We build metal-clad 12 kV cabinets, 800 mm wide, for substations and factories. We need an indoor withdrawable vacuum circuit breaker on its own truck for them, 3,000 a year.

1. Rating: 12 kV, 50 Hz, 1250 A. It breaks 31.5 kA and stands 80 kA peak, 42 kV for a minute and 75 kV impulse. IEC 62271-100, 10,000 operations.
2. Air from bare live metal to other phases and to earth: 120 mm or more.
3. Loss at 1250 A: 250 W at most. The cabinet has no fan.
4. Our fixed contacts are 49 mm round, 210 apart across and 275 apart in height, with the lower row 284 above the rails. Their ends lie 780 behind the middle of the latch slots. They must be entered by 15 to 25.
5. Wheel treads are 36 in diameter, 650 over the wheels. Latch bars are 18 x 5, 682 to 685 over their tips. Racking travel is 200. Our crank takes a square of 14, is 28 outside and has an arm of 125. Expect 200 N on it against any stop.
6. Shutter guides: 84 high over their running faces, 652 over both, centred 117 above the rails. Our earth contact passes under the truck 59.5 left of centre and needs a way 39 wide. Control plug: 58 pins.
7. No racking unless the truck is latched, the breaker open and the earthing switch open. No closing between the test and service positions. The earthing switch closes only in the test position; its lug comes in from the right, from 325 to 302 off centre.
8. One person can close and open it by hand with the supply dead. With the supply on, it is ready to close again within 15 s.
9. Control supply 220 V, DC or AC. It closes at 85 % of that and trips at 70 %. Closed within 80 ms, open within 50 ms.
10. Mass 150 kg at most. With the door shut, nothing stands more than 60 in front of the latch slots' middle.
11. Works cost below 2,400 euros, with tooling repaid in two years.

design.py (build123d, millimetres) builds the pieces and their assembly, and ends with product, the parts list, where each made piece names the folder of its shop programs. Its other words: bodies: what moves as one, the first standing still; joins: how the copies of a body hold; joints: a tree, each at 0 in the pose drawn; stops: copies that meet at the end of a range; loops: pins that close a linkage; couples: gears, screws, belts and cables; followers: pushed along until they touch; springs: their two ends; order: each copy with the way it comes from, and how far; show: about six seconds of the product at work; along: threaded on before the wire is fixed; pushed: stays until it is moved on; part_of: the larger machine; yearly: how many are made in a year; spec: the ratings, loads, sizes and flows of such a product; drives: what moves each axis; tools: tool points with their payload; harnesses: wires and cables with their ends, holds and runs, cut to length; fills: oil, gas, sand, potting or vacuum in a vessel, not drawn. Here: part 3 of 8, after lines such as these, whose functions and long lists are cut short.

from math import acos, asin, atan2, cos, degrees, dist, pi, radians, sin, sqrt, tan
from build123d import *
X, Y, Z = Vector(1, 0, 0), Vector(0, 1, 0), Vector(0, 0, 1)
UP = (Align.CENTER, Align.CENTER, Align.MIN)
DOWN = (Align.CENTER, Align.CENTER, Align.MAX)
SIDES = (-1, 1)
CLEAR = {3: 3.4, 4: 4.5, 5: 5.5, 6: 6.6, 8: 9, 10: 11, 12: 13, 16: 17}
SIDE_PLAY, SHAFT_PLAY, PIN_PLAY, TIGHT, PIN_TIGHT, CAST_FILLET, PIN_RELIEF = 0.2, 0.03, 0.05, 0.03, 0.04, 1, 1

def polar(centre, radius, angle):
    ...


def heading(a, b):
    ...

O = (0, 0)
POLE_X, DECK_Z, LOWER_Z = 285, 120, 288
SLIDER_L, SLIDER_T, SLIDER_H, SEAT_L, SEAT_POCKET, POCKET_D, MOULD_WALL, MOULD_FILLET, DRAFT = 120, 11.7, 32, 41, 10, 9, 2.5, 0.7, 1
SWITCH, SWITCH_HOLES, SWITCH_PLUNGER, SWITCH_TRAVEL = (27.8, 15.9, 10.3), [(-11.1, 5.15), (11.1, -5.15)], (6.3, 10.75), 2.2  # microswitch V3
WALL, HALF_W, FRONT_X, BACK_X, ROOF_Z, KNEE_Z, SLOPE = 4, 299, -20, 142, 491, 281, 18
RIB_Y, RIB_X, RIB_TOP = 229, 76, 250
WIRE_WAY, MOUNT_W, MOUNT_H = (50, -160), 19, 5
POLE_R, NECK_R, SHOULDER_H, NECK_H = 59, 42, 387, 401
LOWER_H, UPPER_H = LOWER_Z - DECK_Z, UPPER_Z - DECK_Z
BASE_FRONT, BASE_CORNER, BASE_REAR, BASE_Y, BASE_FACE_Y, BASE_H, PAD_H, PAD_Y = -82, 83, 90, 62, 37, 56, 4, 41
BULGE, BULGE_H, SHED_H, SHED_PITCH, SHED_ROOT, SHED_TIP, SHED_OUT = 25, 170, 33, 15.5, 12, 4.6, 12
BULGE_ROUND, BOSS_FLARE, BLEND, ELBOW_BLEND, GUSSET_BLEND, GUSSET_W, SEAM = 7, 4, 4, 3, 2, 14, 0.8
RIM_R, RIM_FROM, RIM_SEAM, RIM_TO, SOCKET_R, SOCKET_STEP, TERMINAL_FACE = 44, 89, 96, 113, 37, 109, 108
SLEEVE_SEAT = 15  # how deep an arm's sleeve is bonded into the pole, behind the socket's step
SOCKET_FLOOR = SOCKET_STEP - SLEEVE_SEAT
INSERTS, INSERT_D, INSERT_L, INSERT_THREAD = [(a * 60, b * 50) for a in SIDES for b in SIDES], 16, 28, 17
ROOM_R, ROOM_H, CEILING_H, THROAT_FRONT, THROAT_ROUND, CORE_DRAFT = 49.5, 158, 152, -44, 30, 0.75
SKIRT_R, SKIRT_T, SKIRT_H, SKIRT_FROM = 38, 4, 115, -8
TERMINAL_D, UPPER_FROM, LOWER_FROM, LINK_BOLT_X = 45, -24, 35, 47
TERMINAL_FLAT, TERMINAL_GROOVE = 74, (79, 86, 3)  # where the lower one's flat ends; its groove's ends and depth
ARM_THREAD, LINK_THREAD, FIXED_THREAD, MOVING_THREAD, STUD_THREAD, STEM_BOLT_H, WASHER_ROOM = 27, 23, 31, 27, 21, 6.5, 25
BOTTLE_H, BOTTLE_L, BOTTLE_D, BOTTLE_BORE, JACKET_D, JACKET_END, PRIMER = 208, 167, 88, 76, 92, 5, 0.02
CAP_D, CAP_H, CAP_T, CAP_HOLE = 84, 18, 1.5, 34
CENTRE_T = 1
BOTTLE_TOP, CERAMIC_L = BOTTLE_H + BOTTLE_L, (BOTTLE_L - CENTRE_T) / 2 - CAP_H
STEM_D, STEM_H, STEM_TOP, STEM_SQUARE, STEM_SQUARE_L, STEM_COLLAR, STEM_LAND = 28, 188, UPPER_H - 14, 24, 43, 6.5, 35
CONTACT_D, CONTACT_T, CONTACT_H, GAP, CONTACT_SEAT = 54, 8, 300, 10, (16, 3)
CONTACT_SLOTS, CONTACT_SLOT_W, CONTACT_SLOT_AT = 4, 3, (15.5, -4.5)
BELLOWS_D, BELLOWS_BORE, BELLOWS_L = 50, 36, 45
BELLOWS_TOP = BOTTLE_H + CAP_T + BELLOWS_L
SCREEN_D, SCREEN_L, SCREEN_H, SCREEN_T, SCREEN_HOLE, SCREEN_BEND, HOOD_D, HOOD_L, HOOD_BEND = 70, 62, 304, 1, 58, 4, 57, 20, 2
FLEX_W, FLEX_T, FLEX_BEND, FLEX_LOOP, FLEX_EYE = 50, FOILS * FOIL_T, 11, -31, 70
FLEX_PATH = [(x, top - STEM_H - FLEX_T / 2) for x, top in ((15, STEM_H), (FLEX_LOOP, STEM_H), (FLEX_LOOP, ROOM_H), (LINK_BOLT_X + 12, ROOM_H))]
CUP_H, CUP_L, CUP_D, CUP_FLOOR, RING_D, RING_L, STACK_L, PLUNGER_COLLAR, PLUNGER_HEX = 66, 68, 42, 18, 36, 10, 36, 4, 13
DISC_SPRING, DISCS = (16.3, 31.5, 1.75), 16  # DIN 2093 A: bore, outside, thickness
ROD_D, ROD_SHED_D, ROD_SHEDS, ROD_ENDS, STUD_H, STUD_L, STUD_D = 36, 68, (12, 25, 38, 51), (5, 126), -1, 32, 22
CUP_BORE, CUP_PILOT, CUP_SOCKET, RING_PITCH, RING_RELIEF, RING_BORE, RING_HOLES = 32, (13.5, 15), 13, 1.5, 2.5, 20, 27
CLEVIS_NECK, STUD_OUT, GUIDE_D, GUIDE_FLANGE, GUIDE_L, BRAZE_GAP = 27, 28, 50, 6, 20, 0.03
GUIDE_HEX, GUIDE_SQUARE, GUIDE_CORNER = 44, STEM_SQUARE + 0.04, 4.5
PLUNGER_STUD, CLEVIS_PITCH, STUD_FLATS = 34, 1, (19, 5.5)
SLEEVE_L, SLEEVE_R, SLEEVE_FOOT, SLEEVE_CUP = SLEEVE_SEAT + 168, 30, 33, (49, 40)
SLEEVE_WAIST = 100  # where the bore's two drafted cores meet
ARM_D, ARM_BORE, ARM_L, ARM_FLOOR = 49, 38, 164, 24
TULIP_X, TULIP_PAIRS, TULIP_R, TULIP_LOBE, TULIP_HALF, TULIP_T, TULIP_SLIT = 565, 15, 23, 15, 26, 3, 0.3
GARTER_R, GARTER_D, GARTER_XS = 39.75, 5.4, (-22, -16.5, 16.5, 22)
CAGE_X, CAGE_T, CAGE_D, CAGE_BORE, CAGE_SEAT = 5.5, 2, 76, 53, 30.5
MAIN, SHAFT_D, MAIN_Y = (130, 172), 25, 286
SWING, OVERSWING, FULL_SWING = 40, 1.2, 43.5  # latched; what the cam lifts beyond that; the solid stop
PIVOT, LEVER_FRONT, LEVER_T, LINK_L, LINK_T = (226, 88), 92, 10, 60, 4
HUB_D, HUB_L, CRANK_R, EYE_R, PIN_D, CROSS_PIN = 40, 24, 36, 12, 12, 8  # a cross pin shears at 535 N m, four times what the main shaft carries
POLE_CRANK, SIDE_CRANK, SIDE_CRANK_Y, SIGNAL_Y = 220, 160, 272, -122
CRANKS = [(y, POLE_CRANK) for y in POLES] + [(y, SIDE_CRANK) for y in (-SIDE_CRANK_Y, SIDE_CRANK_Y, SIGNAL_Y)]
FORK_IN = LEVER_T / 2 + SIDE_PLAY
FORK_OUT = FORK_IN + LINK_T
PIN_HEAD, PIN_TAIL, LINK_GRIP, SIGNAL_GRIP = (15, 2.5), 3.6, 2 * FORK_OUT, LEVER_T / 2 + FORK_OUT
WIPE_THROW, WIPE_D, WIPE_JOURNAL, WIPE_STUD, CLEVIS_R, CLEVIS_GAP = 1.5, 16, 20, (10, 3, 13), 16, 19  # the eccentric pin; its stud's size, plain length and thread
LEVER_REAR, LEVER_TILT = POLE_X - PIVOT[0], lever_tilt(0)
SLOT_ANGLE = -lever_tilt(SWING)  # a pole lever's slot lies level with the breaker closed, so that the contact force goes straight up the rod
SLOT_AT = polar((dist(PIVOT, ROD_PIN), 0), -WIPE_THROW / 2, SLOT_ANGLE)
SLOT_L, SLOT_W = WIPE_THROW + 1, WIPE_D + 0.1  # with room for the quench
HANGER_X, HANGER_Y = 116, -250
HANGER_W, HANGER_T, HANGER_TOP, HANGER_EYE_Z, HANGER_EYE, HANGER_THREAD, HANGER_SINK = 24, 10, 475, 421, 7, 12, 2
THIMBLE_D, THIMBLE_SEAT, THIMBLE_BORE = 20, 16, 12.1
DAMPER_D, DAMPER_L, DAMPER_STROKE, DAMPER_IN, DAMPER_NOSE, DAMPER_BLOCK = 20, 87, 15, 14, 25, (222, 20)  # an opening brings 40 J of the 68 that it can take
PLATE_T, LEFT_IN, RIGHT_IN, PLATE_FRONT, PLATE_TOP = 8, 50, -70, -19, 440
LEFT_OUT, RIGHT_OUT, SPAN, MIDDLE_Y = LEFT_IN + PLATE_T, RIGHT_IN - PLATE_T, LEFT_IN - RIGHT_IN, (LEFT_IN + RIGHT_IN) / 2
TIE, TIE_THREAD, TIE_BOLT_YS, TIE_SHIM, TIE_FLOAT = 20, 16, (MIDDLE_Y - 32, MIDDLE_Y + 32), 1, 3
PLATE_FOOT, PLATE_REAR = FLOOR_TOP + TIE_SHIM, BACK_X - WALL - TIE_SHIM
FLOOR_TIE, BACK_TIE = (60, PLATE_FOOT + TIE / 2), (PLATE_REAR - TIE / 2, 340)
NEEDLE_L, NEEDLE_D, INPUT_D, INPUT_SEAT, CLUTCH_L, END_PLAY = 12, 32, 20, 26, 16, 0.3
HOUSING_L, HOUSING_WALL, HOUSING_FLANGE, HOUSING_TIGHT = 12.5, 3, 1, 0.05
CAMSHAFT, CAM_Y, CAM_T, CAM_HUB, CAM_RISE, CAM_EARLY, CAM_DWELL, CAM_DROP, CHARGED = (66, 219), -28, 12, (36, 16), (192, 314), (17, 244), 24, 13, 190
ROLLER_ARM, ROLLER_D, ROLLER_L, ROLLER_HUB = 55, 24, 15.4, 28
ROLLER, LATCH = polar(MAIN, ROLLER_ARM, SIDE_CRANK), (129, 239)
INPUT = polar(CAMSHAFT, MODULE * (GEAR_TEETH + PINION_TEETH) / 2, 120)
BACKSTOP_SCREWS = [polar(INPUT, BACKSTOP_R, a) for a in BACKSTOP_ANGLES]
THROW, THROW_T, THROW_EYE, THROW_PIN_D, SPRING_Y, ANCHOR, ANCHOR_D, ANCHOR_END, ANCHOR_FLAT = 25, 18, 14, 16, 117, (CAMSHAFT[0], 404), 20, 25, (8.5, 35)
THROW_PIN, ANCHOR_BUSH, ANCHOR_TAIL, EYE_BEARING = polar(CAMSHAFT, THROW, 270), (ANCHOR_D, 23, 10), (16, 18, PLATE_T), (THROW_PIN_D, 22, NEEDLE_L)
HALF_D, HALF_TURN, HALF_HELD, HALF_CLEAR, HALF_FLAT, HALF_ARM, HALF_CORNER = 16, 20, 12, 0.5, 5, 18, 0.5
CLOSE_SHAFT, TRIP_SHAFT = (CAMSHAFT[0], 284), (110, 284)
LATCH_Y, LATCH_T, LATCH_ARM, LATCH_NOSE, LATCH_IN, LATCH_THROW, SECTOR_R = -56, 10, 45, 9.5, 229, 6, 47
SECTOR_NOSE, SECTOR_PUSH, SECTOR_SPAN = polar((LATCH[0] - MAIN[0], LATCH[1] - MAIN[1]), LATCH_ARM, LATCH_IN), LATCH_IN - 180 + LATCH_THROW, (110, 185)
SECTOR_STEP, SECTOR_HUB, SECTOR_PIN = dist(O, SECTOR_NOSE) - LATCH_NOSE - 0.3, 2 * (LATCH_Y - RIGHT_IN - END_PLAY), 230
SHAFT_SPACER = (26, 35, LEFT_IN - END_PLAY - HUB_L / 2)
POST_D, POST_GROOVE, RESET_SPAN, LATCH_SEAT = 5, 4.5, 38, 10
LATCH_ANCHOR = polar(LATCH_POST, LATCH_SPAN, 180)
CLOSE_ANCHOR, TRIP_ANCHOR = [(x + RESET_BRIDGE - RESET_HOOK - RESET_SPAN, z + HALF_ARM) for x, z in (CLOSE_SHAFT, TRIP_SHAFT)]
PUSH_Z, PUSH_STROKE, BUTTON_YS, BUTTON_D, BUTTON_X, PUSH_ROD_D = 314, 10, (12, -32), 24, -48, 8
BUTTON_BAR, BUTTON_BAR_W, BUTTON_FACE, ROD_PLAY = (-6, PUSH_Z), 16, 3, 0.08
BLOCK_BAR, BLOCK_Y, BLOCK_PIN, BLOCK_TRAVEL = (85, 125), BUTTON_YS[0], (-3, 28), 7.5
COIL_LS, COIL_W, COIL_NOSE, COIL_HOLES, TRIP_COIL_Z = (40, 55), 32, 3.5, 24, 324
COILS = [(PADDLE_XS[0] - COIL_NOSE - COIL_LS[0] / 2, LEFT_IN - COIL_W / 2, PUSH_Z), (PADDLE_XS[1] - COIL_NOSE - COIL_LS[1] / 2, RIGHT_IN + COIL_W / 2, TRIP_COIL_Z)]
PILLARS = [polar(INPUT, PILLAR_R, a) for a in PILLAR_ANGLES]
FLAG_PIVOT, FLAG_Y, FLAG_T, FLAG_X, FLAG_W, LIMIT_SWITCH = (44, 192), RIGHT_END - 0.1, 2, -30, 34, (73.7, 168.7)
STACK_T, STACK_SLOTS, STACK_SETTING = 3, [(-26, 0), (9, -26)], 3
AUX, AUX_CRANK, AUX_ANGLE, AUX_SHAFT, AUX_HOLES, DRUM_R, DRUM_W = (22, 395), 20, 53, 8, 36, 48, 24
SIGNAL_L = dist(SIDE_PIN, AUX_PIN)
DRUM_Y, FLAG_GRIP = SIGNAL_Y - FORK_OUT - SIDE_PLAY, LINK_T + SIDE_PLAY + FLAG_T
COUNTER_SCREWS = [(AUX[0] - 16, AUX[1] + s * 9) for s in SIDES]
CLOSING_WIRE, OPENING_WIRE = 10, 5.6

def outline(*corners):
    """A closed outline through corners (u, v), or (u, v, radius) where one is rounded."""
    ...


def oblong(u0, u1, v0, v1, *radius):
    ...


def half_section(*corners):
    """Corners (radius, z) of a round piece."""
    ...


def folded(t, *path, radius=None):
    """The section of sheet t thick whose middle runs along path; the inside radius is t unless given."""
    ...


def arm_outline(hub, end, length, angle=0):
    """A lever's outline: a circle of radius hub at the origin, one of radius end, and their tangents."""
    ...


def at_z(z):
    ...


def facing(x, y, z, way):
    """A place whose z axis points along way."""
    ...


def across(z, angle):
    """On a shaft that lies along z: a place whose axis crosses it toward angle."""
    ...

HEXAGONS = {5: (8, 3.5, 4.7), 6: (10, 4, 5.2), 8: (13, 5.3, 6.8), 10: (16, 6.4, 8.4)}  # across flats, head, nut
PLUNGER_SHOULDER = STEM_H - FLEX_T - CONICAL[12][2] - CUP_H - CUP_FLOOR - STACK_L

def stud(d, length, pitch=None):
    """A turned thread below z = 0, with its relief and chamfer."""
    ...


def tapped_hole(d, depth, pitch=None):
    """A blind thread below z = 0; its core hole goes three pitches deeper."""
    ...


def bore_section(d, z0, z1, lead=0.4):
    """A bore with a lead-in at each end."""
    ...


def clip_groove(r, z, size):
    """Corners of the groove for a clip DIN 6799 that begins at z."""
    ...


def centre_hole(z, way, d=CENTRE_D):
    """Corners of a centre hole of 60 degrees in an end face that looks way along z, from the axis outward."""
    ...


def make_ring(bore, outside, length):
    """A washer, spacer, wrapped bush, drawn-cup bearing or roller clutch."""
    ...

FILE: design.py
def make_tie_mount():
    with BuildPart() as mount:
        with BuildSketch():
            RectangleRounded(MOUNT_W, MOUNT_W, 1.5)
        extrude(amount=2)
        Box(9, 9, MOUNT_H, align=UP)
        with Locations((0, 0, 2)):
            for turn in (0, 90):
                Box(9, 5, 1.8, rotation=(0, 0, turn), align=UP, mode=Mode.SUBTRACT)
    return mount.part


# ================================================================ Embedded pole, on the deck at the origin


def end_cap_corners(base, way):
    """The outside of an end cap whose floor lies at height base and whose rim points way."""
    return [(CAP_D / 2, base, 3 * CAP_T), (CAP_D / 2, base + way * JACKET_END), (JACKET_D / 2 + PRIMER, base + way * JACKET_END)]


def insert_section(d, length):
    """A cast-in insert, with the groove that anchors it."""
    r = d / 2
    return half_section((0, 0), (r, 0), (r, length - 14), (r - 1.5, length - 14), (r - 1.5, length - 9), (r, length - 9), (r, length, 4), (0, length))


def terminal_section(start, grooved=False):
    """A terminal's bar along x, rounded where it lies in the resin."""
    r, (near, far, deep) = TERMINAL_D / 2, TERMINAL_GROOVE
    groove = [(far, r, 1), (far, r - deep, 1), (near, r - deep, 1), (near, r, 1)]
    return outline((start, 0), (TERMINAL_FACE, 0), (TERMINAL_FACE, r, 1), *groove * grooved, (start, r, 4))


def make_keyed_bar():
    """The lower terminal's outside. The resin in its groove takes the tulip's pull, and that under its flat the arm bolt's torque; the flat's bare end is the link's pad."""
    with BuildPart() as bar:
        revolve(terminal_section(LOWER_FROM, grooved=True), Axis.X)
        extrude(Plane.XZ * oblong(0, TERMINAL_FLAT, -TERMINAL_D, ROOM_H - LOWER_H, 1), TERMINAL_D, both=True, mode=Mode.SUBTRACT)
    return bar.part


def make_pole_core():
    """The room for link and pull rod, drafted all over. A skirt hangs round the bare terminal and lengthens the creepage path down the wall to the deck."""
    outer, inner, throat = SKIRT_R + SKIRT_T, SKIRT_R, SKIRT_R - 1
    with BuildPart() as core:
        extrude(oblong(-ROOM_R, BULGE + ROOM_R, -ROOM_R, ROOM_R, ROOM_R), CEILING_H, taper=CORE_DRAFT)
        skirt = outline((SKIRT_FROM, -outer, 2), (BULGE + outer, -outer, outer), (BULGE + outer, outer, outer), (SKIRT_FROM, outer, 2))
        extrude(at_z(CEILING_H) * skirt, SKIRT_H - CEILING_H, taper=CORE_DRAFT, mode=Mode.SUBTRACT)
        fillet(core.edges().filter_by(Plane.XY).filter_by_position(Axis.Z, SKIRT_H - 1, CEILING_H + 1), 1.2)
        recess = outline((THROAT_FRONT - 1, -inner, THROAT_ROUND + 1), (BULGE + inner, -inner, inner), (BULGE + inner, inner, inner), (THROAT_FRONT - 1, inner, THROAT_ROUND + 1))
        extrude(at_z(SKIRT_H) * recess, ROOM_H - SKIRT_H, taper=CORE_DRAFT)
        neck = oblong(THROAT_FRONT, LOWER_FROM - 5, -throat, throat, THROAT_ROUND)
        extrude(at_z(ROOM_H) * neck, BOTTLE_H - GUIDE_FLANGE - ROOM_H, taper=CORE_DRAFT)
        fillet(core.edges().group_by(Axis.Z)[-1], BLEND)
    return core.part


def guide_flange():
    """A hexagon with turned corners."""
    with BuildSketch() as flange:
        Circle(GUIDE_D / 2)
        RegularPolygon(GUIDE_HEX / 2, 6, major_radius=False, mode=Mode.INTERSECT)
    return flange.sketch


def cup_section():
    r = CUP_D / 2
    return half_section((0, 0), (r, 0, 6), (r, 9), (r - 2, 9), (r - 2, 14), (r, 14), (r, CUP_L, 1), (0, CUP_L))


def shed_section(root):
    """A shed that stands out from the radius root and tapers to a round tip."""
    tip, half = root + SHED_OUT, SHED_TIP / 2
    return half_section((root, -SHED_ROOT / 2), (tip, -half, half), (tip, half, half), (root, SHED_ROOT / 2))


def make_foot_shed():
    """It follows the foot's rear face round both corners, and runs out in the sides."""
    flush = BASE_Y - SHED_OUT
    half = [(BASE_CORNER - 25, flush - 1), (BASE_CORNER + 1, flush + 2), (BASE_REAR - 1, BASE_FACE_Y - 2)]
    with BuildPart() as shed:
        with BuildLine() as way:
            FilletPolyline(*half, *[(x, -y) for x, y in half[::-1]], radius=5)
        sweep(Pos(half[0]) * Rot(0, 0, heading(*half[:2]) + 90) * shed_section(0), way.line)
    return shed.part


def make_pole_body():
    """Each terminal lies in a socket that takes the foot of its arm's sleeve."""
    seat, step = SLEEVE_FOOT + 0.1, SOCKET_STEP
    seam = [(RIM_SEAM - SEAM, RIM_R), (RIM_SEAM, RIM_R + SEAM / 2), (RIM_SEAM + SEAM, RIM_R)]  # of the mould's slide, round each rim
    socket = [(RIM_FROM, NECK_R - 0.5), (RIM_FROM, RIM_R, 1), *seam, (RIM_TO, RIM_R, 4), (RIM_TO, SOCKET_R, 1), (step, SOCKET_R - 1, 1), (step, seat + 0.2), (SOCKET_FLOOR, seat), (SOCKET_FLOOR, 0)]
    with BuildPart() as pole:
        # The bulge over the flexible link
        extrude(Plane.YZ * outline((-POLE_R, BASE_H), (POLE_R, BASE_H), (POLE_R, BULGE_H, BULGE_ROUND), (-POLE_R, BULGE_H, BULGE_ROUND)), BULGE)
        revolve(Pos(BULGE, 0) * Rot(0, 0, -90) * half_section((0, BASE_H), (POLE_R, BASE_H), (POLE_R, BULGE_H, BULGE_ROUND), (0, BULGE_H)), Axis((BULGE, 0, 0), Z), 180)
        # Barrel, shoulder, neck and elbow
        revolve(Rot(0, 0, 180) * half_section((0, BASE_H), (POLE_R, BASE_H), (POLE_R, SHOULDER_H, 12), (NECK_R, NECK_H - 4, 8), (NECK_R, UPPER_H + NECK_R, NECK_R), (0, UPPER_H + NECK_R)), Axis.Z)
        revolve(at_z(UPPER_H) * outline((0, 0), (0, NECK_R - 0.5), *socket), Axis((0, 0, UPPER_H), X))
        fillet(pole.edges(Select.NEW), ELBOW_BLEND)
        # The lower terminal's boss, blended into barrel and bulge
        revolve(Pos(0, 0, LOWER_H) * half_section((30, 0), (30, NECK_R + BOSS_FLARE), *socket), Axis((0, 0, LOWER_H), X))
        fillet(pole.edges(Select.NEW), BLEND)
        # The gusset between shoulder and upper terminal
        extrude(at_z(SHOULDER_H - 12) * oblong(0, POLE_R - 0.5, -GUSSET_W / 2, GUSSET_W / 2, BLEND), UPPER_H - SHOULDER_H)
        fillet(pole.edges(Select.NEW), GUSSET_BLEND)
        # Foot, on four pads
        with BuildPart() as foot:
            extrude(outline((BASE_FRONT, -BASE_Y, 6), (BASE_CORNER, -BASE_Y, 7), (BASE_REAR, -BASE_FACE_Y, 6), (BASE_REAR, BASE_FACE_Y, 6), (BASE_CORNER, BASE_Y, 7), (BASE_FRONT, BASE_Y, 6)), BASE_H)
            fillet(foot.edges().filter_by(Plane.XY), 2)
            for plane in (Plane.YZ, Plane.XZ):
                extrude(plane * outline((-PAD_Y, 0), (PAD_Y, 0), (PAD_Y - PAD_H, PAD_H), (PAD_H - PAD_Y, PAD_H)), 100, both=True, mode=Mode.SUBTRACT)
        # The seams of the mould's slide, down the foot's rear face
        with Locations(*[(BASE_REAR, s * (BASE_FACE_Y - 2), PAD_H) for s in SIDES]):
            Cylinder(SEAM / 2, SHED_H - PAD_H, rotation=(0, 0, 180), align=UP)
        # Two sheds on the foot, and four on the bulge that run out at its sides
        with Locations(*[(0, 0, SHED_H + k * SHED_PITCH) for k in range(2)]):
            add(make_foot_shed())
        for k in range(2, 6):
            centre = (BULGE + SHED_OUT, 0, SHED_H + k * SHED_PITCH)
            revolve(Pos(centre) * Rot(0, 0, 180) * shed_section(POLE_R - SHED_OUT - 0.5), Axis(centre, Z))
        # The room for link and pull rod
        add(make_pole_core(), mode=Mode.SUBTRACT)
        # What is cast in: interrupter with its guide, terminals and inserts
        revolve(half_section((0, BOTTLE_H), *end_cap_corners(BOTTLE_H, 1), *end_cap_corners(BOTTLE_TOP, -1)[::-1], (CAP_HOLE / 2, BOTTLE_TOP), (CAP_HOLE / 2, UPPER_H), (0, UPPER_H)),
                Axis.Z, mode=Mode.SUBTRACT)
        extrude(at_z(BOTTLE_H) * guide_flange(), -GUIDE_FLANGE, mode=Mode.SUBTRACT)
        revolve(at_z(UPPER_H) * terminal_section(UPPER_FROM), Axis((0, 0, UPPER_H), X), mode=Mode.SUBTRACT)
        add(Pos(0, 0, LOWER_H) * make_keyed_bar(), mode=Mode.SUBTRACT)
        for x, y in INSERTS:
            revolve(Pos(x, y) * insert_section(INSERT_D, INSERT_L), Axis((x, y, 0), Z), mode=Mode.SUBTRACT)
    return pole.part


def make_foot_insert():
    with BuildPart() as insert:
        revolve(insert_section(INSERT_D, INSERT_L), Axis.Z)
        add(tapped_hole(10, INSERT_THREAD), rotation=(180, 0, 0), mode=Mode.SUBTRACT)
    return insert.part


def make_terminal_bar(start, grooved=False):
    with BuildPart() as bar:
        revolve(terminal_section(start, grooved), Axis.X)
        with Locations(facing(TERMINAL_FACE, 0, 0, X)):
            add(tapped_hole(16, ARM_THREAD), mode=Mode.SUBTRACT)
    return bar.part


def make_upper_terminal():
    with BuildPart() as terminal:
        add(make_terminal_bar(UPPER_FROM))
        with Locations((0, 0, STEM_TOP - UPPER_H)):
            Cylinder(CAP_HOLE / 2 + 0.05, TERMINAL_D, align=DOWN, mode=Mode.SUBTRACT)  # seat of the fixed stem
        with Locations((0, 0, TERMINAL_D / 2)):
            CounterBoreHole(CLEAR[12] / 2, WASHER_ROOM / 2, TERMINAL_D / 2 - STEM_BOLT_H)  # stopped with conductive silicone before the pole is cast
    return terminal.part


def make_lower_terminal():
    with BuildPart() as terminal:
        add(make_keyed_bar())
        with Locations(facing(TERMINAL_FACE, 0, 0, X)):
            add(tapped_hole(16, ARM_THREAD), mode=Mode.SUBTRACT)
        with Locations(facing(LINK_BOLT_X, 0, ROOM_H - LOWER_H, -Z)):
            add(tapped_hole(10, LINK_THREAD), mode=Mode.SUBTRACT)
    return terminal.part


def make_envelope(stock=0):
    """One of the interrupter's two alumina tubes; stock is left on the ends, which are ground."""
    return Pos(0, 0, -stock) * make_ring(BOTTLE_BORE, BOTTLE_D, CERAMIC_L + 2 * stock)


def make_centre_flange():
    """Brazed between the two tubes, it carries the vapour shield clear of the ceramic; soft copper takes up their different expansion."""
    return make_ring(SCREEN_D + 2 * BRAZE_GAP, BOTTLE_D, CENTRE_T)


def make_end_cap():
    wall = (CAP_D - CAP_T) / 2
    with BuildPart() as cap:
        revolve(Plane.XZ * folded(CAP_T, (CAP_HOLE / 2 + BRAZE_GAP, CAP_T / 2), (wall, CAP_T / 2), (wall, CAP_H), radius=2 * CAP_T), Axis.Z)
    return cap.part


def make_jacket():
    with BuildPart() as jacket:
        revolve(half_section((CAP_D / 2, JACKET_END), (JACKET_D / 2, JACKET_END), (JACKET_D / 2, BOTTLE_L - JACKET_END), (CAP_D / 2, BOTTLE_L - JACKET_END), (CAP_D / 2, BOTTLE_L - CAP_H),
                             (BOTTLE_D / 2, BOTTLE_L - CAP_H), (BOTTLE_D / 2, CAP_H), (CAP_D / 2, CAP_H)), Axis.Z)
    return jacket.part


def make_vapour_shield():
    r, half = (SCREEN_D - SCREEN_T) / 2, SCREEN_L / 2
    with BuildPart() as shield:
        revolve(Plane.XZ * folded(SCREEN_T, (r, -half), (r, half - SCREEN_T / 2), (SCREEN_HOLE / 2, half - SCREEN_T / 2), radius=SCREEN_BEND), Axis.Z)
    return shield.part


def make_end_shield():
    """A hood that hangs from z = 0: one over the bellows, one under the upper cap."""
    r = (HOOD_D - SCREEN_T) / 2
    with BuildPart() as shield:
        revolve(Plane.XZ * folded(SCREEN_T, (STEM_D / 2 + BRAZE_GAP, -SCREEN_T / 2), (r, -SCREEN_T / 2), (r, -HOOD_L), radius=HOOD_BEND), Axis.Z)
    return shield.part


def make_bellows():
    return make_ring(BELLOWS_BORE, BELLOWS_D, BELLOWS_L)


def make_fixed_stem():
    """Its contact's back lies on z = 0."""
    base, (seat, deep) = CONTACT_H + CONTACT_T, CONTACT_SEAT
    cap, top, spigot, neck = BOTTLE_TOP - CAP_T - base, STEM_TOP - base, seat / 2 - BRAZE_GAP, CAP_HOLE / 2
    with BuildPart() as stem:
        revolve(half_section((0, -deep), (spigot - 0.5, -deep), (spigot, 0.5 - deep), (spigot, 0), (STEM_D / 2, 0), (STEM_D / 2, cap - STEM_COLLAR), (20, cap - STEM_COLLAR), (20, cap),
                             (neck, cap), (neck, top - 0.5), (neck - 0.5, top), (0, top)), Axis.Z)
        with Locations((0, 0, top)):
            add(tapped_hole(12, FIXED_THREAD), mode=Mode.SUBTRACT)
    return stem.part


def make_moving_stem():
    seat, deep = CONTACT_SEAT
    collar, top, r, spigot = BELLOWS_TOP + SCREEN_T - STEM_H, CONTACT_H - GAP - CONTACT_T - STEM_H, STEM_D / 2, seat / 2 - BRAZE_GAP
    with BuildPart() as stem:
        revolve(half_section((0, 0), (r - 0.5, 0), (r, 0.5), (r, collar), (STEM_LAND / 2, collar), (STEM_LAND / 2, collar + 4), (r, collar + 6), (r, top), (spigot, top), (spigot, top + deep - 0.5),
                             (spigot - 0.5, top + deep), (0, top + deep)), Axis.Z)
        add(tapped_hole(12, MOVING_THREAD), rotation=(180, 0, 0), mode=Mode.SUBTRACT)
        with BuildSketch():  # the square that slides in the guide
            Circle(STEM_D)
            Rectangle(STEM_SQUARE, STEM_SQUARE, mode=Mode.SUBTRACT)
        extrude(amount=STEM_SQUARE_L, mode=Mode.SUBTRACT)
    return stem.part


def make_contact_disc():
    """Its face lies on z = 0."""
    r, seat, floor = CONTACT_D / 2, CONTACT_SEAT[0] / 2, CONTACT_T - CONTACT_SEAT[1]
    with BuildPart() as disc:
        revolve(half_section((0, 1), (8, 1), (9, 0), (r, 0, 2), (r, CONTACT_T, 2), (seat + 0.3, CONTACT_T), (seat, CONTACT_T - 0.3), (seat, floor), (0, floor)), Axis.Z)
    return disc.part


def make_fixed_contact():
    """The slanted slots drive the arc round the rim."""
    (x, y), half = CONTACT_SLOT_AT, CONTACT_SLOT_W / 2
    with BuildPart() as contact:
        add(make_contact_disc())
        with BuildSketch():
            with PolarLocations(0, CONTACT_SLOTS):
                add(oblong(x - half, x + half, y - half, CONTACT_D / 2, half))
        extrude(amount=CONTACT_T, mode=Mode.SUBTRACT)
    return contact.part


def make_moving_contact():
    with BuildPart() as contact:
        mirror(make_fixed_contact(), Plane.XY)
    return contact.part


def make_guide_bush(finished=True):
    """Sealed to the end cap and cast in by its hexagon. It holds the stem's square within 0.2 degrees, so the 40 N m that tighten the pull rod go into the resin and not into the bellows."""
    r = CAP_HOLE / 2 - 0.05
    with BuildPart() as bush:
        revolve(half_section((0, -GUIDE_FLANGE), (GUIDE_D / 2, -GUIDE_FLANGE), (GUIDE_D / 2, 0), (r, 0), (r, GUIDE_L - 0.5), (r - 0.5, GUIDE_L), (0, GUIDE_L)), Axis.Z)
        if finished:
            with BuildSketch():
                add(guide_flange())
                RectangleRounded(GUIDE_SQUARE, GUIDE_SQUARE, GUIDE_CORNER, mode=Mode.SUBTRACT)
            extrude(amount=GUIDE_L, both=True, mode=Mode.INTERSECT)
    return bush.part


def make_flexible_link(drilled=True):
    """A hairpin of stacked copper foils, welded solid only at its two pads; 95 of free length take up the stroke. The stem's pad has its top on z = 0, and the plunger passes through the lower leg."""
    edge = [(FLEX_LOOP + FLEX_BEND + FLEX_T / 2 + 0.5, FLEX_W / 2), (-8, FLEX_EYE / 2, 8), (8, FLEX_EYE / 2, 8), (24, FLEX_W / 2)]
    with BuildPart() as link:
        extrude(Plane.XZ * folded(FLEX_T, *FLEX_PATH, radius=FLEX_BEND), FLEX_W / 2, both=True)
        fillet(link.edges().filter_by(Axis.Z).group_by(Axis.X)[-1], 20)
        extrude(at_z(ROOM_H - STEM_H) * outline(*edge, *[(x, -y, *r) for x, y, *r in edge[::-1]]), -FLEX_T)
        with Locations((0, 0, ROOM_H - STEM_H)):
            Hole(WASHER_ROOM / 2, FLEX_T)
        if drilled:
            Hole(CLEAR[12] / 2)
            with Locations((LINK_BOLT_X, 0)):
                Hole(CLEAR[10] / 2)
    return link.part


def make_pull_rod():
    r, head, (low, high) = ROD_D / 2, CUP_D / 2 + 5, ROD_ENDS
    sheds = [c for h in ROD_SHEDS for c in ((r, h - 4, 2), (ROD_SHED_D / 2, h - 2, 1.8), (ROD_SHED_D / 2, h + 2, 1.8), (r, h + 4, 2))]
    with BuildPart() as rod:
        revolve(half_section((0, low), (r, low, 1), *sheds, (r, CUP_H - 7, 2), (head, CUP_H - 3, 6), (head, high, 2), (0, high)), Axis.Z)
        revolve(Pos(0, 0, STUD_H) * insert_section(STUD_D, STUD_L), Axis.Z, mode=Mode.SUBTRACT)
        revolve(Pos(0, 0, CUP_H) * cup_section(), Axis.Z, mode=Mode.SUBTRACT)
    return rod.part


def make_rod_insert(milled=True):
    """The torque wrench takes the rod by its flats."""
    wide, long = STUD_FLATS
    with BuildPart() as insert:
        revolve(insert_section(STUD_D, STUD_L), Axis.Z)
        add(tapped_hole(12, STUD_THREAD, CLEVIS_PITCH), rotation=(180, 0, 0), mode=Mode.SUBTRACT)
        if milled:
            extrude(flats(STUD_D, wide), long, dir=Z, mode=Mode.SUBTRACT)
    return insert.part


def make_spring_cup(mouth=RING_D):
    """mouth: the bore in which the ring nut's thread is cut."""
    with BuildPart() as cup:
        revolve(cup_section(), Axis.Z)
        with Locations((0, 0, CUP_L)):
            CounterBoreHole(CUP_BORE / 2, mouth / 2, RING_L, CUP_L - CUP_FLOOR)
        with Locations((0, 0, CUP_L - RING_L)):
            Cylinder(RING_D / 2 + 0.2, RING_RELIEF, align=UP, mode=Mode.SUBTRACT)
        with Locations((0, 0, CUP_FLOOR)):
            Hole(CUP_PILOT[0] / 2, CUP_PILOT[1])
        with BuildSketch(at_z(CUP_FLOOR)):
            RegularPolygon(PLUNGER_HEX / 2 + 0.1, 6, major_radius=False)
        extrude(amount=-CUP_SOCKET, mode=Mode.SUBTRACT)
    return cup.part


def make_ring_nut():
    with BuildPart() as nut:
        Cylinder(RING_D / 2, RING_L, align=UP)
        chamfer(nut.edges().filter_by(GeomType.CIRCLE), 1)
        revolve(bore_section(RING_BORE, 0, RING_L), Axis.Z, mode=Mode.SUBTRACT)
        with Locations(*[(s * RING_HOLES / 2, 0, RING_L) for s in SIDES]):
            Hole(1.5)  # for a pin spanner
    return nut.part


def make_plunger(milled=True):
    """Its collar lies on the disc springs at z = 0; turning the rod screws it into the stem."""
    collar, neck, tail = CUP_BORE / 2 - 0.1, RING_BORE / 2 - 0.05, -STACK_L - 9
    with BuildPart() as plunger:
        revolve(half_section((0, tail), (6.4, tail), (8, tail + 1.6), (8, 0), (collar, 0), (collar, PLUNGER_COLLAR), (neck, PLUNGER_COLLAR), (neck, PLUNGER_SHOULDER), (0, PLUNGER_SHOULDER)), Axis.Z)
        revolve(Pos(0, 0, PLUNGER_SHOULDER) * Rot(180, 0, 0) * stud(12, PLUNGER_STUD), Axis.Z)
        if milled:
            with BuildSketch(at_z(tail)):
                Circle(collar)
                RegularPolygon(PLUNGER_HEX / 2, 6, major_radius=False, mode=Mode.SUBTRACT)
            extrude(amount=CUP_SOCKET + 1, mode=Mode.SUBTRACT)
    return plunger.part


def make_clevis_fork():
    r = CLEVIS_R
    with BuildPart() as fork:
        extrude(Plane.XZ * outline((-r, -r, r), (r, -r, r), (r, CLEVIS_NECK), (-r, CLEVIS_NECK)), FORK_OUT, both=True)
        extrude(Plane.YZ * oblong(-FORK_IN, FORK_IN, -CLEVIS_GAP, CLEVIS_GAP, 1.5), r, both=True, mode=Mode.SUBTRACT)
    return fork.part


def make_contact_spring():
    """Sixteen disc springs A 31.5 in turn: 1600 N as fitted, 3100 N with the contacts shut."""
    (bore, outside, t), pitch = DISC_SPRING, STACK_L / DISCS
    with BuildPart() as stack:
        add(make_ring(bore, outside, STACK_L))
        for k in range(DISCS + 1):
            mouth, land = (outside / 2, bore / 2 + 1) if k % 2 else (bore / 2, outside / 2 - 1)
            revolve(Pos(0, 0, k * pitch) * half_section((mouth, t - pitch), (mouth, pitch - t), (land, 0)), Axis.Z, mode=Mode.SUBTRACT)
    return stack.part


def make_clevis():
    """Its fine thread is set to a gauge and locked before the pole is fitted. The wipe pin goes in from +y, and the eccentric then lies at the origin."""
    with BuildPart() as clevis:
        add(make_clevis_fork())
        with Locations(facing(-WIPE_THROW, FORK_OUT, 0, Y)):
            CounterBoreHole(WIPE_STUD[0] / 2, WIPE_JOURNAL / 2, FORK_OUT)
        revolve(Pos(0, 0, CLEVIS_NECK) * Rot(180, 0, 0) * stud(12, STUD_OUT, CLEVIS_PITCH), Axis.Z)
    return clevis.part


def make_wipe_pin(milled=True):
    """It joins clevis and pole lever, whose middle is at z = 0. Turned by its hexagon through the floor's opening, with the pole fitted, its eccentric sets the wipe by 1.5 either way;
    the nut then clamps its shoulder to the clevis."""
    (d, plain, threaded), (wide, high, _), r = WIPE_STUD, HEXAGONS[WIPE_STUD[0]], (WIPE_JOURNAL - PIN_PLAY) / 2
    end, neck = -FORK_OUT - high, (d - PIN_PLAY) / 2
    with BuildPart() as pin:
        revolve(half_section((0, end), (wide / 2 - 0.2, end), (r, end + 1.2), (r, FORK_IN), (neck, FORK_IN), (neck, FORK_IN + plain), (0, FORK_IN + plain)), Axis.Z)
        revolve(Pos(0, 0, FORK_IN + plain) * Rot(180, 0, 0) * stud(d, threaded), Axis.Z)
        if milled:
            with BuildSketch():
                Circle(WIPE_JOURNAL)
                with Locations((WIPE_THROW, 0)):
                    Circle((WIPE_D - PIN_PLAY) / 2, mode=Mode.SUBTRACT)
            extrude(amount=FORK_IN, both=True, mode=Mode.SUBTRACT)
            with BuildSketch(at_z(end)):
                Circle(WIPE_JOURNAL)
                RegularPolygon(wide / 2, 6, major_radius=False, mode=Mode.SUBTRACT)
            extrude(amount=high, mode=Mode.SUBTRACT)
    return pin.part

# ================================================================ Contact arm, along z


def make_arm_sleeve():
    (cup, cup_l), r = SLEEVE_CUP, SLEEVE_R
    floor, bore, mouth = SLEEVE_L - cup_l, ARM_D / 2 + 0.2, cup + cup_l * tan(radians(DRAFT))
    steps = [c for k in range(SLEEVE_FOOT - r) for c in ((SLEEVE_FOOT - k, SLEEVE_SEAT + 10 + 6 * k), (SLEEVE_FOOT - k - 1, SLEEVE_SEAT + 12 + 6 * k))]
    foot_end, cup_end = [(bore + abs(z - SLEEVE_WAIST) * tan(radians(CORE_DRAFT)), z) for z in (0, floor + 4)]
    with BuildPart() as sleeve:
        revolve(half_section(foot_end, (SLEEVE_FOOT, 0, 0.5), *steps, (r, floor, 3), (cup, floor, 4), (mouth, SLEEVE_L, 1.2),
                             (mouth - 3.5, SLEEVE_L, 1.2), (cup - 3.5, floor + 4, 2), cup_end, (bore, SLEEVE_WAIST)), Axis.Z)
        # The mould's seam along both sides; it is trimmed off where the foot sits in the pole
        seam = Pos(SEAM / 2, 0, -SEAM / 2) * half_section((r - 2, SLEEVE_SEAT + 5), (SLEEVE_FOOT, SLEEVE_SEAT + 5), *steps, (r, floor, 3), (cup, floor, 4), (mouth, SLEEVE_L - 1), (cup - 2, SLEEVE_L - 1), (cup - 2, floor + 3), (r - 2, floor + 3))
        for turn in (0, 180):
            extrude(Rot(0, 0, turn) * seam, SEAM / 2, both=True)
    return sleeve.part


def make_contact_arm():
    r, bore = ARM_D / 2, ARM_BORE / 2
    with BuildPart() as arm:
        revolve(half_section((CLEAR[16] / 2, 0), (r, 0, 1.5), (r, ARM_L, 2.5), (bore, ARM_L), (bore, ARM_FLOOR, 1.2), (CLEAR[16] / 2, ARM_FLOOR)), Axis.Z)
        with Locations((0, 0, TULIP_X - TULIP_LOBE - POLE_X - TERMINAL_FACE)):
            Torus(TULIP_R + 6.5, 6.5, mode=Mode.SUBTRACT)  # the fingers' heels sit in this groove
    return arm.part


def make_tulip_finger():
    """Flat: x along the arm, y out from its axis."""
    lobe, half, back = 6, TULIP_HALF, GARTER_R - 1.5
    point = TULIP_R - lobe * (sqrt(2) - 1)
    end = [(TULIP_LOBE - 7, point + 7, 2), (TULIP_LOBE, point, lobe), (half, point + half - TULIP_LOBE, 4), (half, back, 0.8), (TULIP_LOBE - 3, back, 1), (TULIP_LOBE - 6, back - 1, 1)]
    with BuildPart() as finger:
        extrude(outline(*end, *[(-c[0], *c[1:]) for c in end[::-1]]), TULIP_T / 2, both=True)
        with Locations(*[(x, GARTER_R) for x in GARTER_XS]):
            Hole(GARTER_D / 2)
        with Locations(*[(s * CAGE_X, CAGE_SEAT) for s in SIDES]):
            Box(CAGE_T + 0.5, 5, TULIP_T, align=(Align.CENTER, Align.MAX, Align.CENTER), mode=Mode.SUBTRACT)
    return finger.part


def make_tulip_ring():
    with BuildPart() as ring:
        with BuildSketch():
            Circle(CAGE_D / 2)
            Circle(CAGE_BORE / 2, mode=Mode.SUBTRACT)
            with PolarLocations(CAGE_SEAT, TULIP_PAIRS):
                Rectangle(10, 2 * TULIP_T + TULIP_SLIT + 0.1, align=(Align.MIN, Align.CENTER), mode=Mode.SUBTRACT)
        extrude(amount=CAGE_T / 2, both=True)
    return ring.part


def make_garter_spring():
    with BuildPart() as spring:
        Torus(GARTER_R, GARTER_D / 2)  # a ring of coils, 58.5 across when free, as it lies stretched round the fingers
    return spring.part


# ================================================================ Main shaft and pole linkage; z is the product's -y


def shaft_section(d, y0, y1, grooves=(), stock=0, centre=0):
    """A ground shaft from y0 to y1, with grooves (y of the clip's face toward +y, clip size) and centre holes of a diameter."""
    r = (d - SHAFT_PLAY) / 2
    first, last = [[*(centre_hole(z, way, centre) if centre else [(0, z)]), (r - 1, z), (r + stock, z - way * (1 + stock))] for z, way in ((-y0, -1), (-y1, 1))]
    return half_section(*first, *[c for y, size in sorted(grooves, reverse=True) for c in clip_groove(r + stock, -y, size)], *last[::-1])


def wheel_relief(r, z, way, stock=0):
    """Corners of the undercut between a ground seat and its shoulder at z, which lies toward way."""
    return [(r + stock, z - 1.5 * way), (r - 0.3, z - 1.5 * way), (r - 0.3, z)][::way]


def hub_roots(piece, d, z):
    """The edges in which an arm, whose faces lie z from its middle, meets a hub."""
    return [edge for edge in piece.edges() if abs((edge @ 0.5).cross(Z).length - d / 2) < 0.001 and all(abs(abs(end.Z) - z) < 0.001 for end in edge.vertices())]


MAIN_PINS = [(y, a + 90) for y, a in (*CRANKS, (CAM_Y, SIDE_CRANK))] + [(LATCH_Y, SECTOR_PIN - SWING)]


def make_main_shaft():
    with BuildPart() as shaft:
        revolve(shaft_section(SHAFT_D, MAIN_Y, -MAIN_Y), Axis.Z)
        with Locations(*[across(-y, a) for y, a in MAIN_PINS]):
            Hole(CROSS_PIN / 2)
    return shaft.part


def make_shaft_spacer():
    """With the latch sector's hub it holds the main shaft endwise between the side plates."""
    return make_ring(*SHAFT_SPACER)


def make_housing(cup):
    """Pressed through a plate, it backs a drawn cup over its whole length and takes the shaft's end thrust; z = 0 is flush with the plate's inner face."""
    r = (cup + HOUSING_TIGHT) / 2 + HOUSING_WALL
    flange = cup / 2 + HOUSING_WALL + HOUSING_FLANGE
    with BuildPart() as housing:
        revolve(half_section((0, 0), (r - 0.5, 0), (r, 0.5), (r, PLATE_T), (flange, PLATE_T), (flange, HOUSING_L - 0.5), (flange - 0.5, HOUSING_L), (0, HOUSING_L)), Axis.Z)
        with Locations(Rot(180, 0, 0)):
            CounterSinkHole((cup - TIGHT) / 2, cup / 2 + 0.4, counter_sink_angle=90)
    return housing.part


def make_shaft_housing():
    return make_housing(NEEDLE_D)


def make_pinion_housing():
    return make_housing(INPUT_SEAT)


def make_crank(stock=0):
    """stock, here and below: the piece as a blank, with so much left on the faces that are finished later."""
    with BuildPart() as crank:
        extrude(arm_outline(HUB_D / 2 - 3, EYE_R, CRANK_R), LEVER_T / 2, both=True)
        Cylinder(HUB_D / 2, HUB_L, rotation=(0, 0, 180))
        fillet(hub_roots(crank, HUB_D, LEVER_T / 2), CAST_FILLET)
        Hole(SHAFT_D / 2 - stock)
        with Locations((CRANK_R, 0)):
            Hole(PIN_D / 2 - stock)
        if not stock:
            with Locations(across(0, 90)):
                Hole(CROSS_PIN / 2)
    return crank.part


def make_roller_gap():
    """The room between the roller lever's cheeks, 2 wider a side than the cam; its floor is rounded, so that the cam's tip passes."""
    with BuildPart() as gap:
        extrude(oblong(CROSS_PIN, ROLLER_ARM + 2 * ROLLER_D, -HUB_D, HUB_D), ROLLER_L / 2 + END_PLAY, both=True)
        Hole(HUB_D / 2 + 1)
        fillet(gap.edges().filter_by(GeomType.CIRCLE), CAST_FILLET)
    return gap.part


def make_roller_lever(stock=0):
    with BuildPart() as lever:
        extrude(arm_outline(HUB_D / 2, EYE_R - 1, ROLLER_ARM), ROLLER_HUB / 2, both=True)
        add(make_roller_gap(), mode=Mode.SUBTRACT)
        Hole(SHAFT_D / 2 - stock)
        with Locations((ROLLER_ARM, 0)):
            Hole(PIN_D / 2 - stock)
        if not stock:
            with Locations(across(0, 90)):
                Hole(CROSS_PIN / 2)
    return lever.part


def make_cam_roller(stock=0):
    with BuildPart() as roller:
        Cylinder(ROLLER_D / 2 + stock, ROLLER_L, align=UP)
        Hole(PIN_D / 2 - stock)
        chamfer(roller.edges().filter_by(GeomType.CIRCLE), 0.5 + stock)
    return roller.part


def sector_fan(stock=0):
    """As it stands with the breaker closed: the latch's roller lies in the step, whose slanted face presses it outward; when tripped it rides on the rim."""
    face = dist(O, SECTOR_NOSE) * cos(radians(heading(O, SECTOR_NOSE) - SECTOR_PUSH)) - LATCH_NOSE + stock
    (start, end), (root, edge) = SECTOR_SPAN, [SECTOR_PUSH + degrees(acos(face / (r + stock))) for r in (SECTOR_STEP, SECTOR_R)]
    with BuildSketch() as fan:
        with BuildLine():
            rest = CenterArc(O, SECTOR_STEP + stock, start, root - start)
            rim = CenterArc(O, SECTOR_R + stock, edge, end - edge)
            Line(rest @ 1, rim @ 0)
            Polyline(rim @ 1, O, rest @ 0)
        make_face()
        fillet(fan.vertices().sort_by_distance(rest @ 1)[0], LATCH_NOSE - 2 - stock)
    return fan.sketch


def make_latch_sector(stock=0):
    (start, end), root = SECTOR_SPAN, HUB_D / 2 - 3
    with BuildPart() as sector:
        with BuildSketch():
            add(sector_fan(stock))
            add(outline(O, polar(O, root, start - 40), polar(O, SECTOR_STEP, start)))
            add(outline(O, polar(O, SECTOR_R, end), polar(O, root, end + 30)))
        extrude(amount=LATCH_T / 2, both=True)
        Cylinder(HUB_D / 2, SECTOR_HUB)
        fillet(hub_roots(sector, HUB_D, LATCH_T / 2), CAST_FILLET)
        Hole(SHAFT_D / 2 - stock)
        if not stock:
            with Locations(across(0, SECTOR_PIN)):
                Hole(CROSS_PIN / 2)
    return sector.part


def make_pole_lever(stock=0):
    with BuildPart() as lever:
        extrude(arm_outline(17, EYE_R, LEVER_FRONT, 180), LEVER_T / 2, both=True)
        extrude(arm_outline(17, EYE_R + 1, LEVER_REAR), LEVER_T / 2, both=True)
        Hole(PIN_D / 2 + 1 - stock)
        with Locations((-LEVER_FRONT, 0)):
            Hole(PIN_D / 2 - stock)
        with BuildSketch():
            with Locations(SLOT_AT):
                SlotCenterToCenter(SLOT_L, SLOT_W - 2 * stock, rotation=SLOT_ANGLE)  # the rod goes straight while the lever swings or the wipe pin is turned
        extrude(amount=LEVER_T, both=True, mode=Mode.SUBTRACT)
    return lever.part


def make_link(length, wide):
    with BuildPart() as link:
        with BuildSketch():
            Rectangle(length, wide, align=(Align.MIN, Align.CENTER))
            with Locations(O, (length, 0)):
                Circle(EYE_R - 1)
                Circle(PIN_D / 2, mode=Mode.SUBTRACT)
        extrude(amount=LINK_T)
    return link.part


def make_toggle_link():
    return make_link(LINK_L, 18)


def make_signal_link():
    return make_link(SIGNAL_L, 12)


def make_headed_pin(grip, stock=0):
    """Its head bears on z = 0, over a round relief for the grinding wheel; the groove of its clip lies just past the grip."""
    r, (head, high), tip = (PIN_D - PIN_PLAY) / 2, PIN_HEAD, grip + PIN_TAIL
    with BuildPart() as pin:
        revolve(half_section((0, -high), (head / 2 - 0.5, -high), (head / 2, 0.5 - high), (head / 2, 0), (r, 0), (r, PIN_RELIEF), (r + stock, PIN_RELIEF),
                             *clip_groove(r + stock, grip + SIDE_PLAY, 9), (r + stock, tip - 0.8 - stock), (r - 0.8, tip), (0, tip)), Axis.Z)
        with Locations((0, 0, PIN_RELIEF / 2)):
            Torus(r, PIN_RELIEF / 2, mode=Mode.SUBTRACT)
    return pin.part


def make_link_pin():
    return make_headed_pin(LINK_GRIP)


def make_roller_pin():
    return make_headed_pin(ROLLER_HUB)


def make_signal_pin():
    return make_headed_pin(SIGNAL_GRIP)


def make_flag_pin():
    return make_headed_pin(FLAG_GRIP)


def hook_groove(r, z, seat, wire):
    """Corners of a groove with slanted flanks, such as a spring's hook lies in."""
    return [(r, z - wire / 2 - r + seat), (seat, z - wire / 2), (seat, z + wire / 2), (r, z + wire / 2 + r - seat)]


def grooved_tip(r, groove):
    """Corners of a post's end with a groove for a small spring's hook."""
    tip = groove + 2.5
    return [*hook_groove(r, groove, 1.7, 1), (r, tip - 0.3), (r - 0.3, tip), (0, tip)]


def make_stop_pin(stock=0):
    """Pressed up to its head, at z = 0, into an outer crank before that is fitted; it runs in the rib's slot and takes the opening spring."""
    r, (head, high), tip = (PIN_D + PIN_TIGHT) / 2, PIN_HEAD, SIDE_CRANK_Y - RIB_Y + (LEVER_T + PLATE_T) / 2
    with BuildPart() as pin:
        revolve(half_section((0, -high), (head / 2 - 0.5, -high), (head / 2, 0.5 - high), (head / 2, 0), *wheel_relief(r, 0, -1, stock), (r + stock, tip - 0.5 - stock), (r - 0.5, tip), (0, tip)), Axis.Z)
    return pin.part


def make_spring_thimble():
    """The opening spring's hook lies still in its groove, and the stop pin turns in it; it fills the gap between crank and rib."""
    r, body, wire = THIMBLE_D / 2, THIMBLE_SEAT / 2, OPENING_WIRE / 2 + 0.2
    crank, rib = SIDE_CRANK_Y + HANGER_Y - LEVER_T / 2 - 1, RIB_Y + HANGER_Y + PLATE_T / 2 + 1
    with BuildPart() as thimble:
        revolve(half_section((0, rib), (body, rib), (body, -7), (r, -5), (r, crank), (0, crank)), Axis.Z)
        Torus(body + wire, wire, mode=Mode.SUBTRACT)
        Hole(THIMBLE_BORE / 2)
    return thimble.part


def flats(d, wide):
    """What two flats, wide apart along x, take off a round of diameter d."""
    with BuildSketch() as sketch:
        Circle(d)
        Rectangle(wide, 2 * d, mode=Mode.SUBTRACT)
    return sketch.sketch


def make_spring_hanger(drilled=True):
    """Its screw comes down from the roof along y and runs on into the window: it draws the spring up from slack, and sets the opening speed."""
    eye = HANGER_EYE_Z - HANGER_TOP
    with BuildPart() as hanger:
        with BuildSketch():
            add(oblong(-HANGER_W / 2, HANGER_W / 2, eye - 11, 0, 3))
            add(oblong(-4, 4, eye + 9, -HANGER_THREAD, 1.5), mode=Mode.SUBTRACT)
        extrude(amount=HANGER_T / 2, both=True)
        if drilled:
            with Locations(*[facing(0, eye, s * HANGER_T / 2, Z * s) for s in SIDES]):
                CounterSinkHole(HANGER_EYE / 2, HANGER_EYE / 2 + HANGER_SINK, HANGER_T, 90)
            with Locations(facing(0, 0, 0, Y)):
                Hole(3, HANGER_THREAD + 2)
    return hanger.part


def make_damper_body():
    with BuildPart() as body:
        Cylinder(DAMPER_D / 2 - 1.5, DAMPER_L, align=DOWN)
        with Locations((0, 0, -3)):
            Cylinder(DAMPER_D / 2, DAMPER_L - 11, align=DOWN)
        with Locations(*[(0, s * 12.4, 6 - DAMPER_L) for s in SIDES]):
            Box(DAMPER_D, 10, 6, align=DOWN, mode=Mode.SUBTRACT)  # spanner flats
        Hole(3.25, 2 * DAMPER_STROKE)
    return body.part


def make_damper_rod():
    with BuildPart() as rod:
        revolve(half_section((0, -DAMPER_STROKE), (3.15, -DAMPER_STROKE), (3.15, DAMPER_NOSE - 7), (7.5, DAMPER_NOSE - 7), (7.5, DAMPER_NOSE, 2), (0, DAMPER_NOSE)), Axis.Z)
    return rod.part


# ================================================================ Spring mechanism; z is the product's -y


def make_plate_blank(stock=0):
    """A side plate with the openings and bearing seats that both have."""
    rear = PLATE_REAR
    with BuildPart() as plate:
        extrude(outline((30, PLATE_FOOT), (100, PLATE_FOOT), (MAIN[0] + 30, MAIN[1] - 25, 20), (MAIN[0] + 30, MAIN[1] + 20, 20), (rear, KNEE_Z - 15), (rear, BACK_TIE[1] + 16, 6),
                        (ANCHOR[0] + 20, PLATE_TOP, 12), (PLATE_FRONT, PLATE_TOP, 8), (PLATE_FRONT, INPUT[1] - 30, 20), (30, FLAG_PIVOT[1], 20)), PLATE_T)
        with BuildSketch():
            for d, places in ((CLEAR[8], [FLOOR_TIE, BACK_TIE, BUTTON_BAR, BLOCK_BAR]), *PLATE_WINDOWS, *[(d - 2 * stock, places) for d, places in PLATE_SEATS]):
                with Locations(*places):
                    Circle(d / 2)
        extrude(amount=PLATE_T, mode=Mode.SUBTRACT)
    return plate.part


def coil_screws(k):
    return [(COILS[k][0] + s * COIL_HOLES / 2, COILS[k][2]) for s in SIDES]


LIMIT_SCREWS, STACK_CLAMPS = [[(LIMIT_SWITCH[0] + u, LIMIT_SWITCH[1] + v) for u, v in holes] for holes in (SWITCH_HOLES, STACK_SLOTS)]
PLATE_WINDOWS = [(36, [(58, 146)]), (40, [(74, 362)])]
PLATE_SEATS = [(NEEDLE_D + 2 * HOUSING_WALL, [MAIN, CAMSHAFT]), (INPUT_SEAT + 2 * HOUSING_WALL, [INPUT]), (HALF_D + 2, [CLOSE_SHAFT, TRIP_SHAFT])]
LEFT_HOLES = [("reamed", ANCHOR_BUSH[1], [ANCHOR]), ("reamed", LATCH_SEAT, [LATCH]), ("reamed", POST_D, [TRIP_ANCHOR]), ("drilled", CLEAR[4], coil_screws(0))]
RIGHT_HOLES = [("reamed", LATCH_SEAT, [LATCH]), ("reamed", POST_D, [CLOSE_ANCHOR, LATCH_ANCHOR]), ("drilled", AUX_SHAFT + 2, [AUX]), ("reamed", ANCHOR_TAIL[1], [ANCHOR]),
               ("drilled", CLEAR[6], BACKSTOP_SCREWS + LIMIT_SCREWS), ("drilled", CLEAR[4], coil_screws(1) + COUNTER_SCREWS), ("tapped", 8, PILLARS), ("tapped", 5, [FLAG_PIVOT]), ("tapped", 4, STACK_CLAMPS)]


def make_side_plate(holes):
    with BuildPart() as plate:
        add(make_plate_blank())
        for _, d, places in holes:
            with Locations(*places):
                Hole(d / 2)
    return plate.part


def make_left_plate():
    return make_side_plate(LEFT_HOLES)


def make_right_plate():
    return make_side_plate(RIGHT_HOLES)


def make_square_bar(size, holes, d):
    """A bar between the side plates, tapped M8 at both ends, with cross holes along x."""
    with BuildPart() as bar:
        Box(size, size, SPAN)
        with Locations(*[facing(0, 0, s * SPAN / 2, Z * s) for s in SIDES]):
            add(tapped_hole(8, TIE_THREAD), mode=Mode.SUBTRACT)
        with Locations(*[across(MIDDLE_Y - y, 0) for y in holes]):
            Hole(d / 2)
    return bar.part


def make_tie_shim():
    """Chosen from 0.5, 0.8, 1 and 1.5 so that the main shaft slides through its four bearings and turns by hand."""
    with BuildPart() as shim:
        with BuildSketch():
            Rectangle(SPAN, TIE)
            with Locations(*[(y - MIDDLE_Y, TIE / 2) for y in TIE_BOLT_YS]):
                SlotCenterToCenter(TIE, CLEAR[10], rotation=90, mode=Mode.SUBTRACT)
        extrude(amount=TIE_SHIM)
    return shim.part


def make_tie_bar():
    return make_square_bar(TIE, TIE_BOLT_YS, 10)


def make_guide_bar():
    return make_square_bar(BUTTON_BAR_W, BUTTON_YS, PUSH_ROD_D)
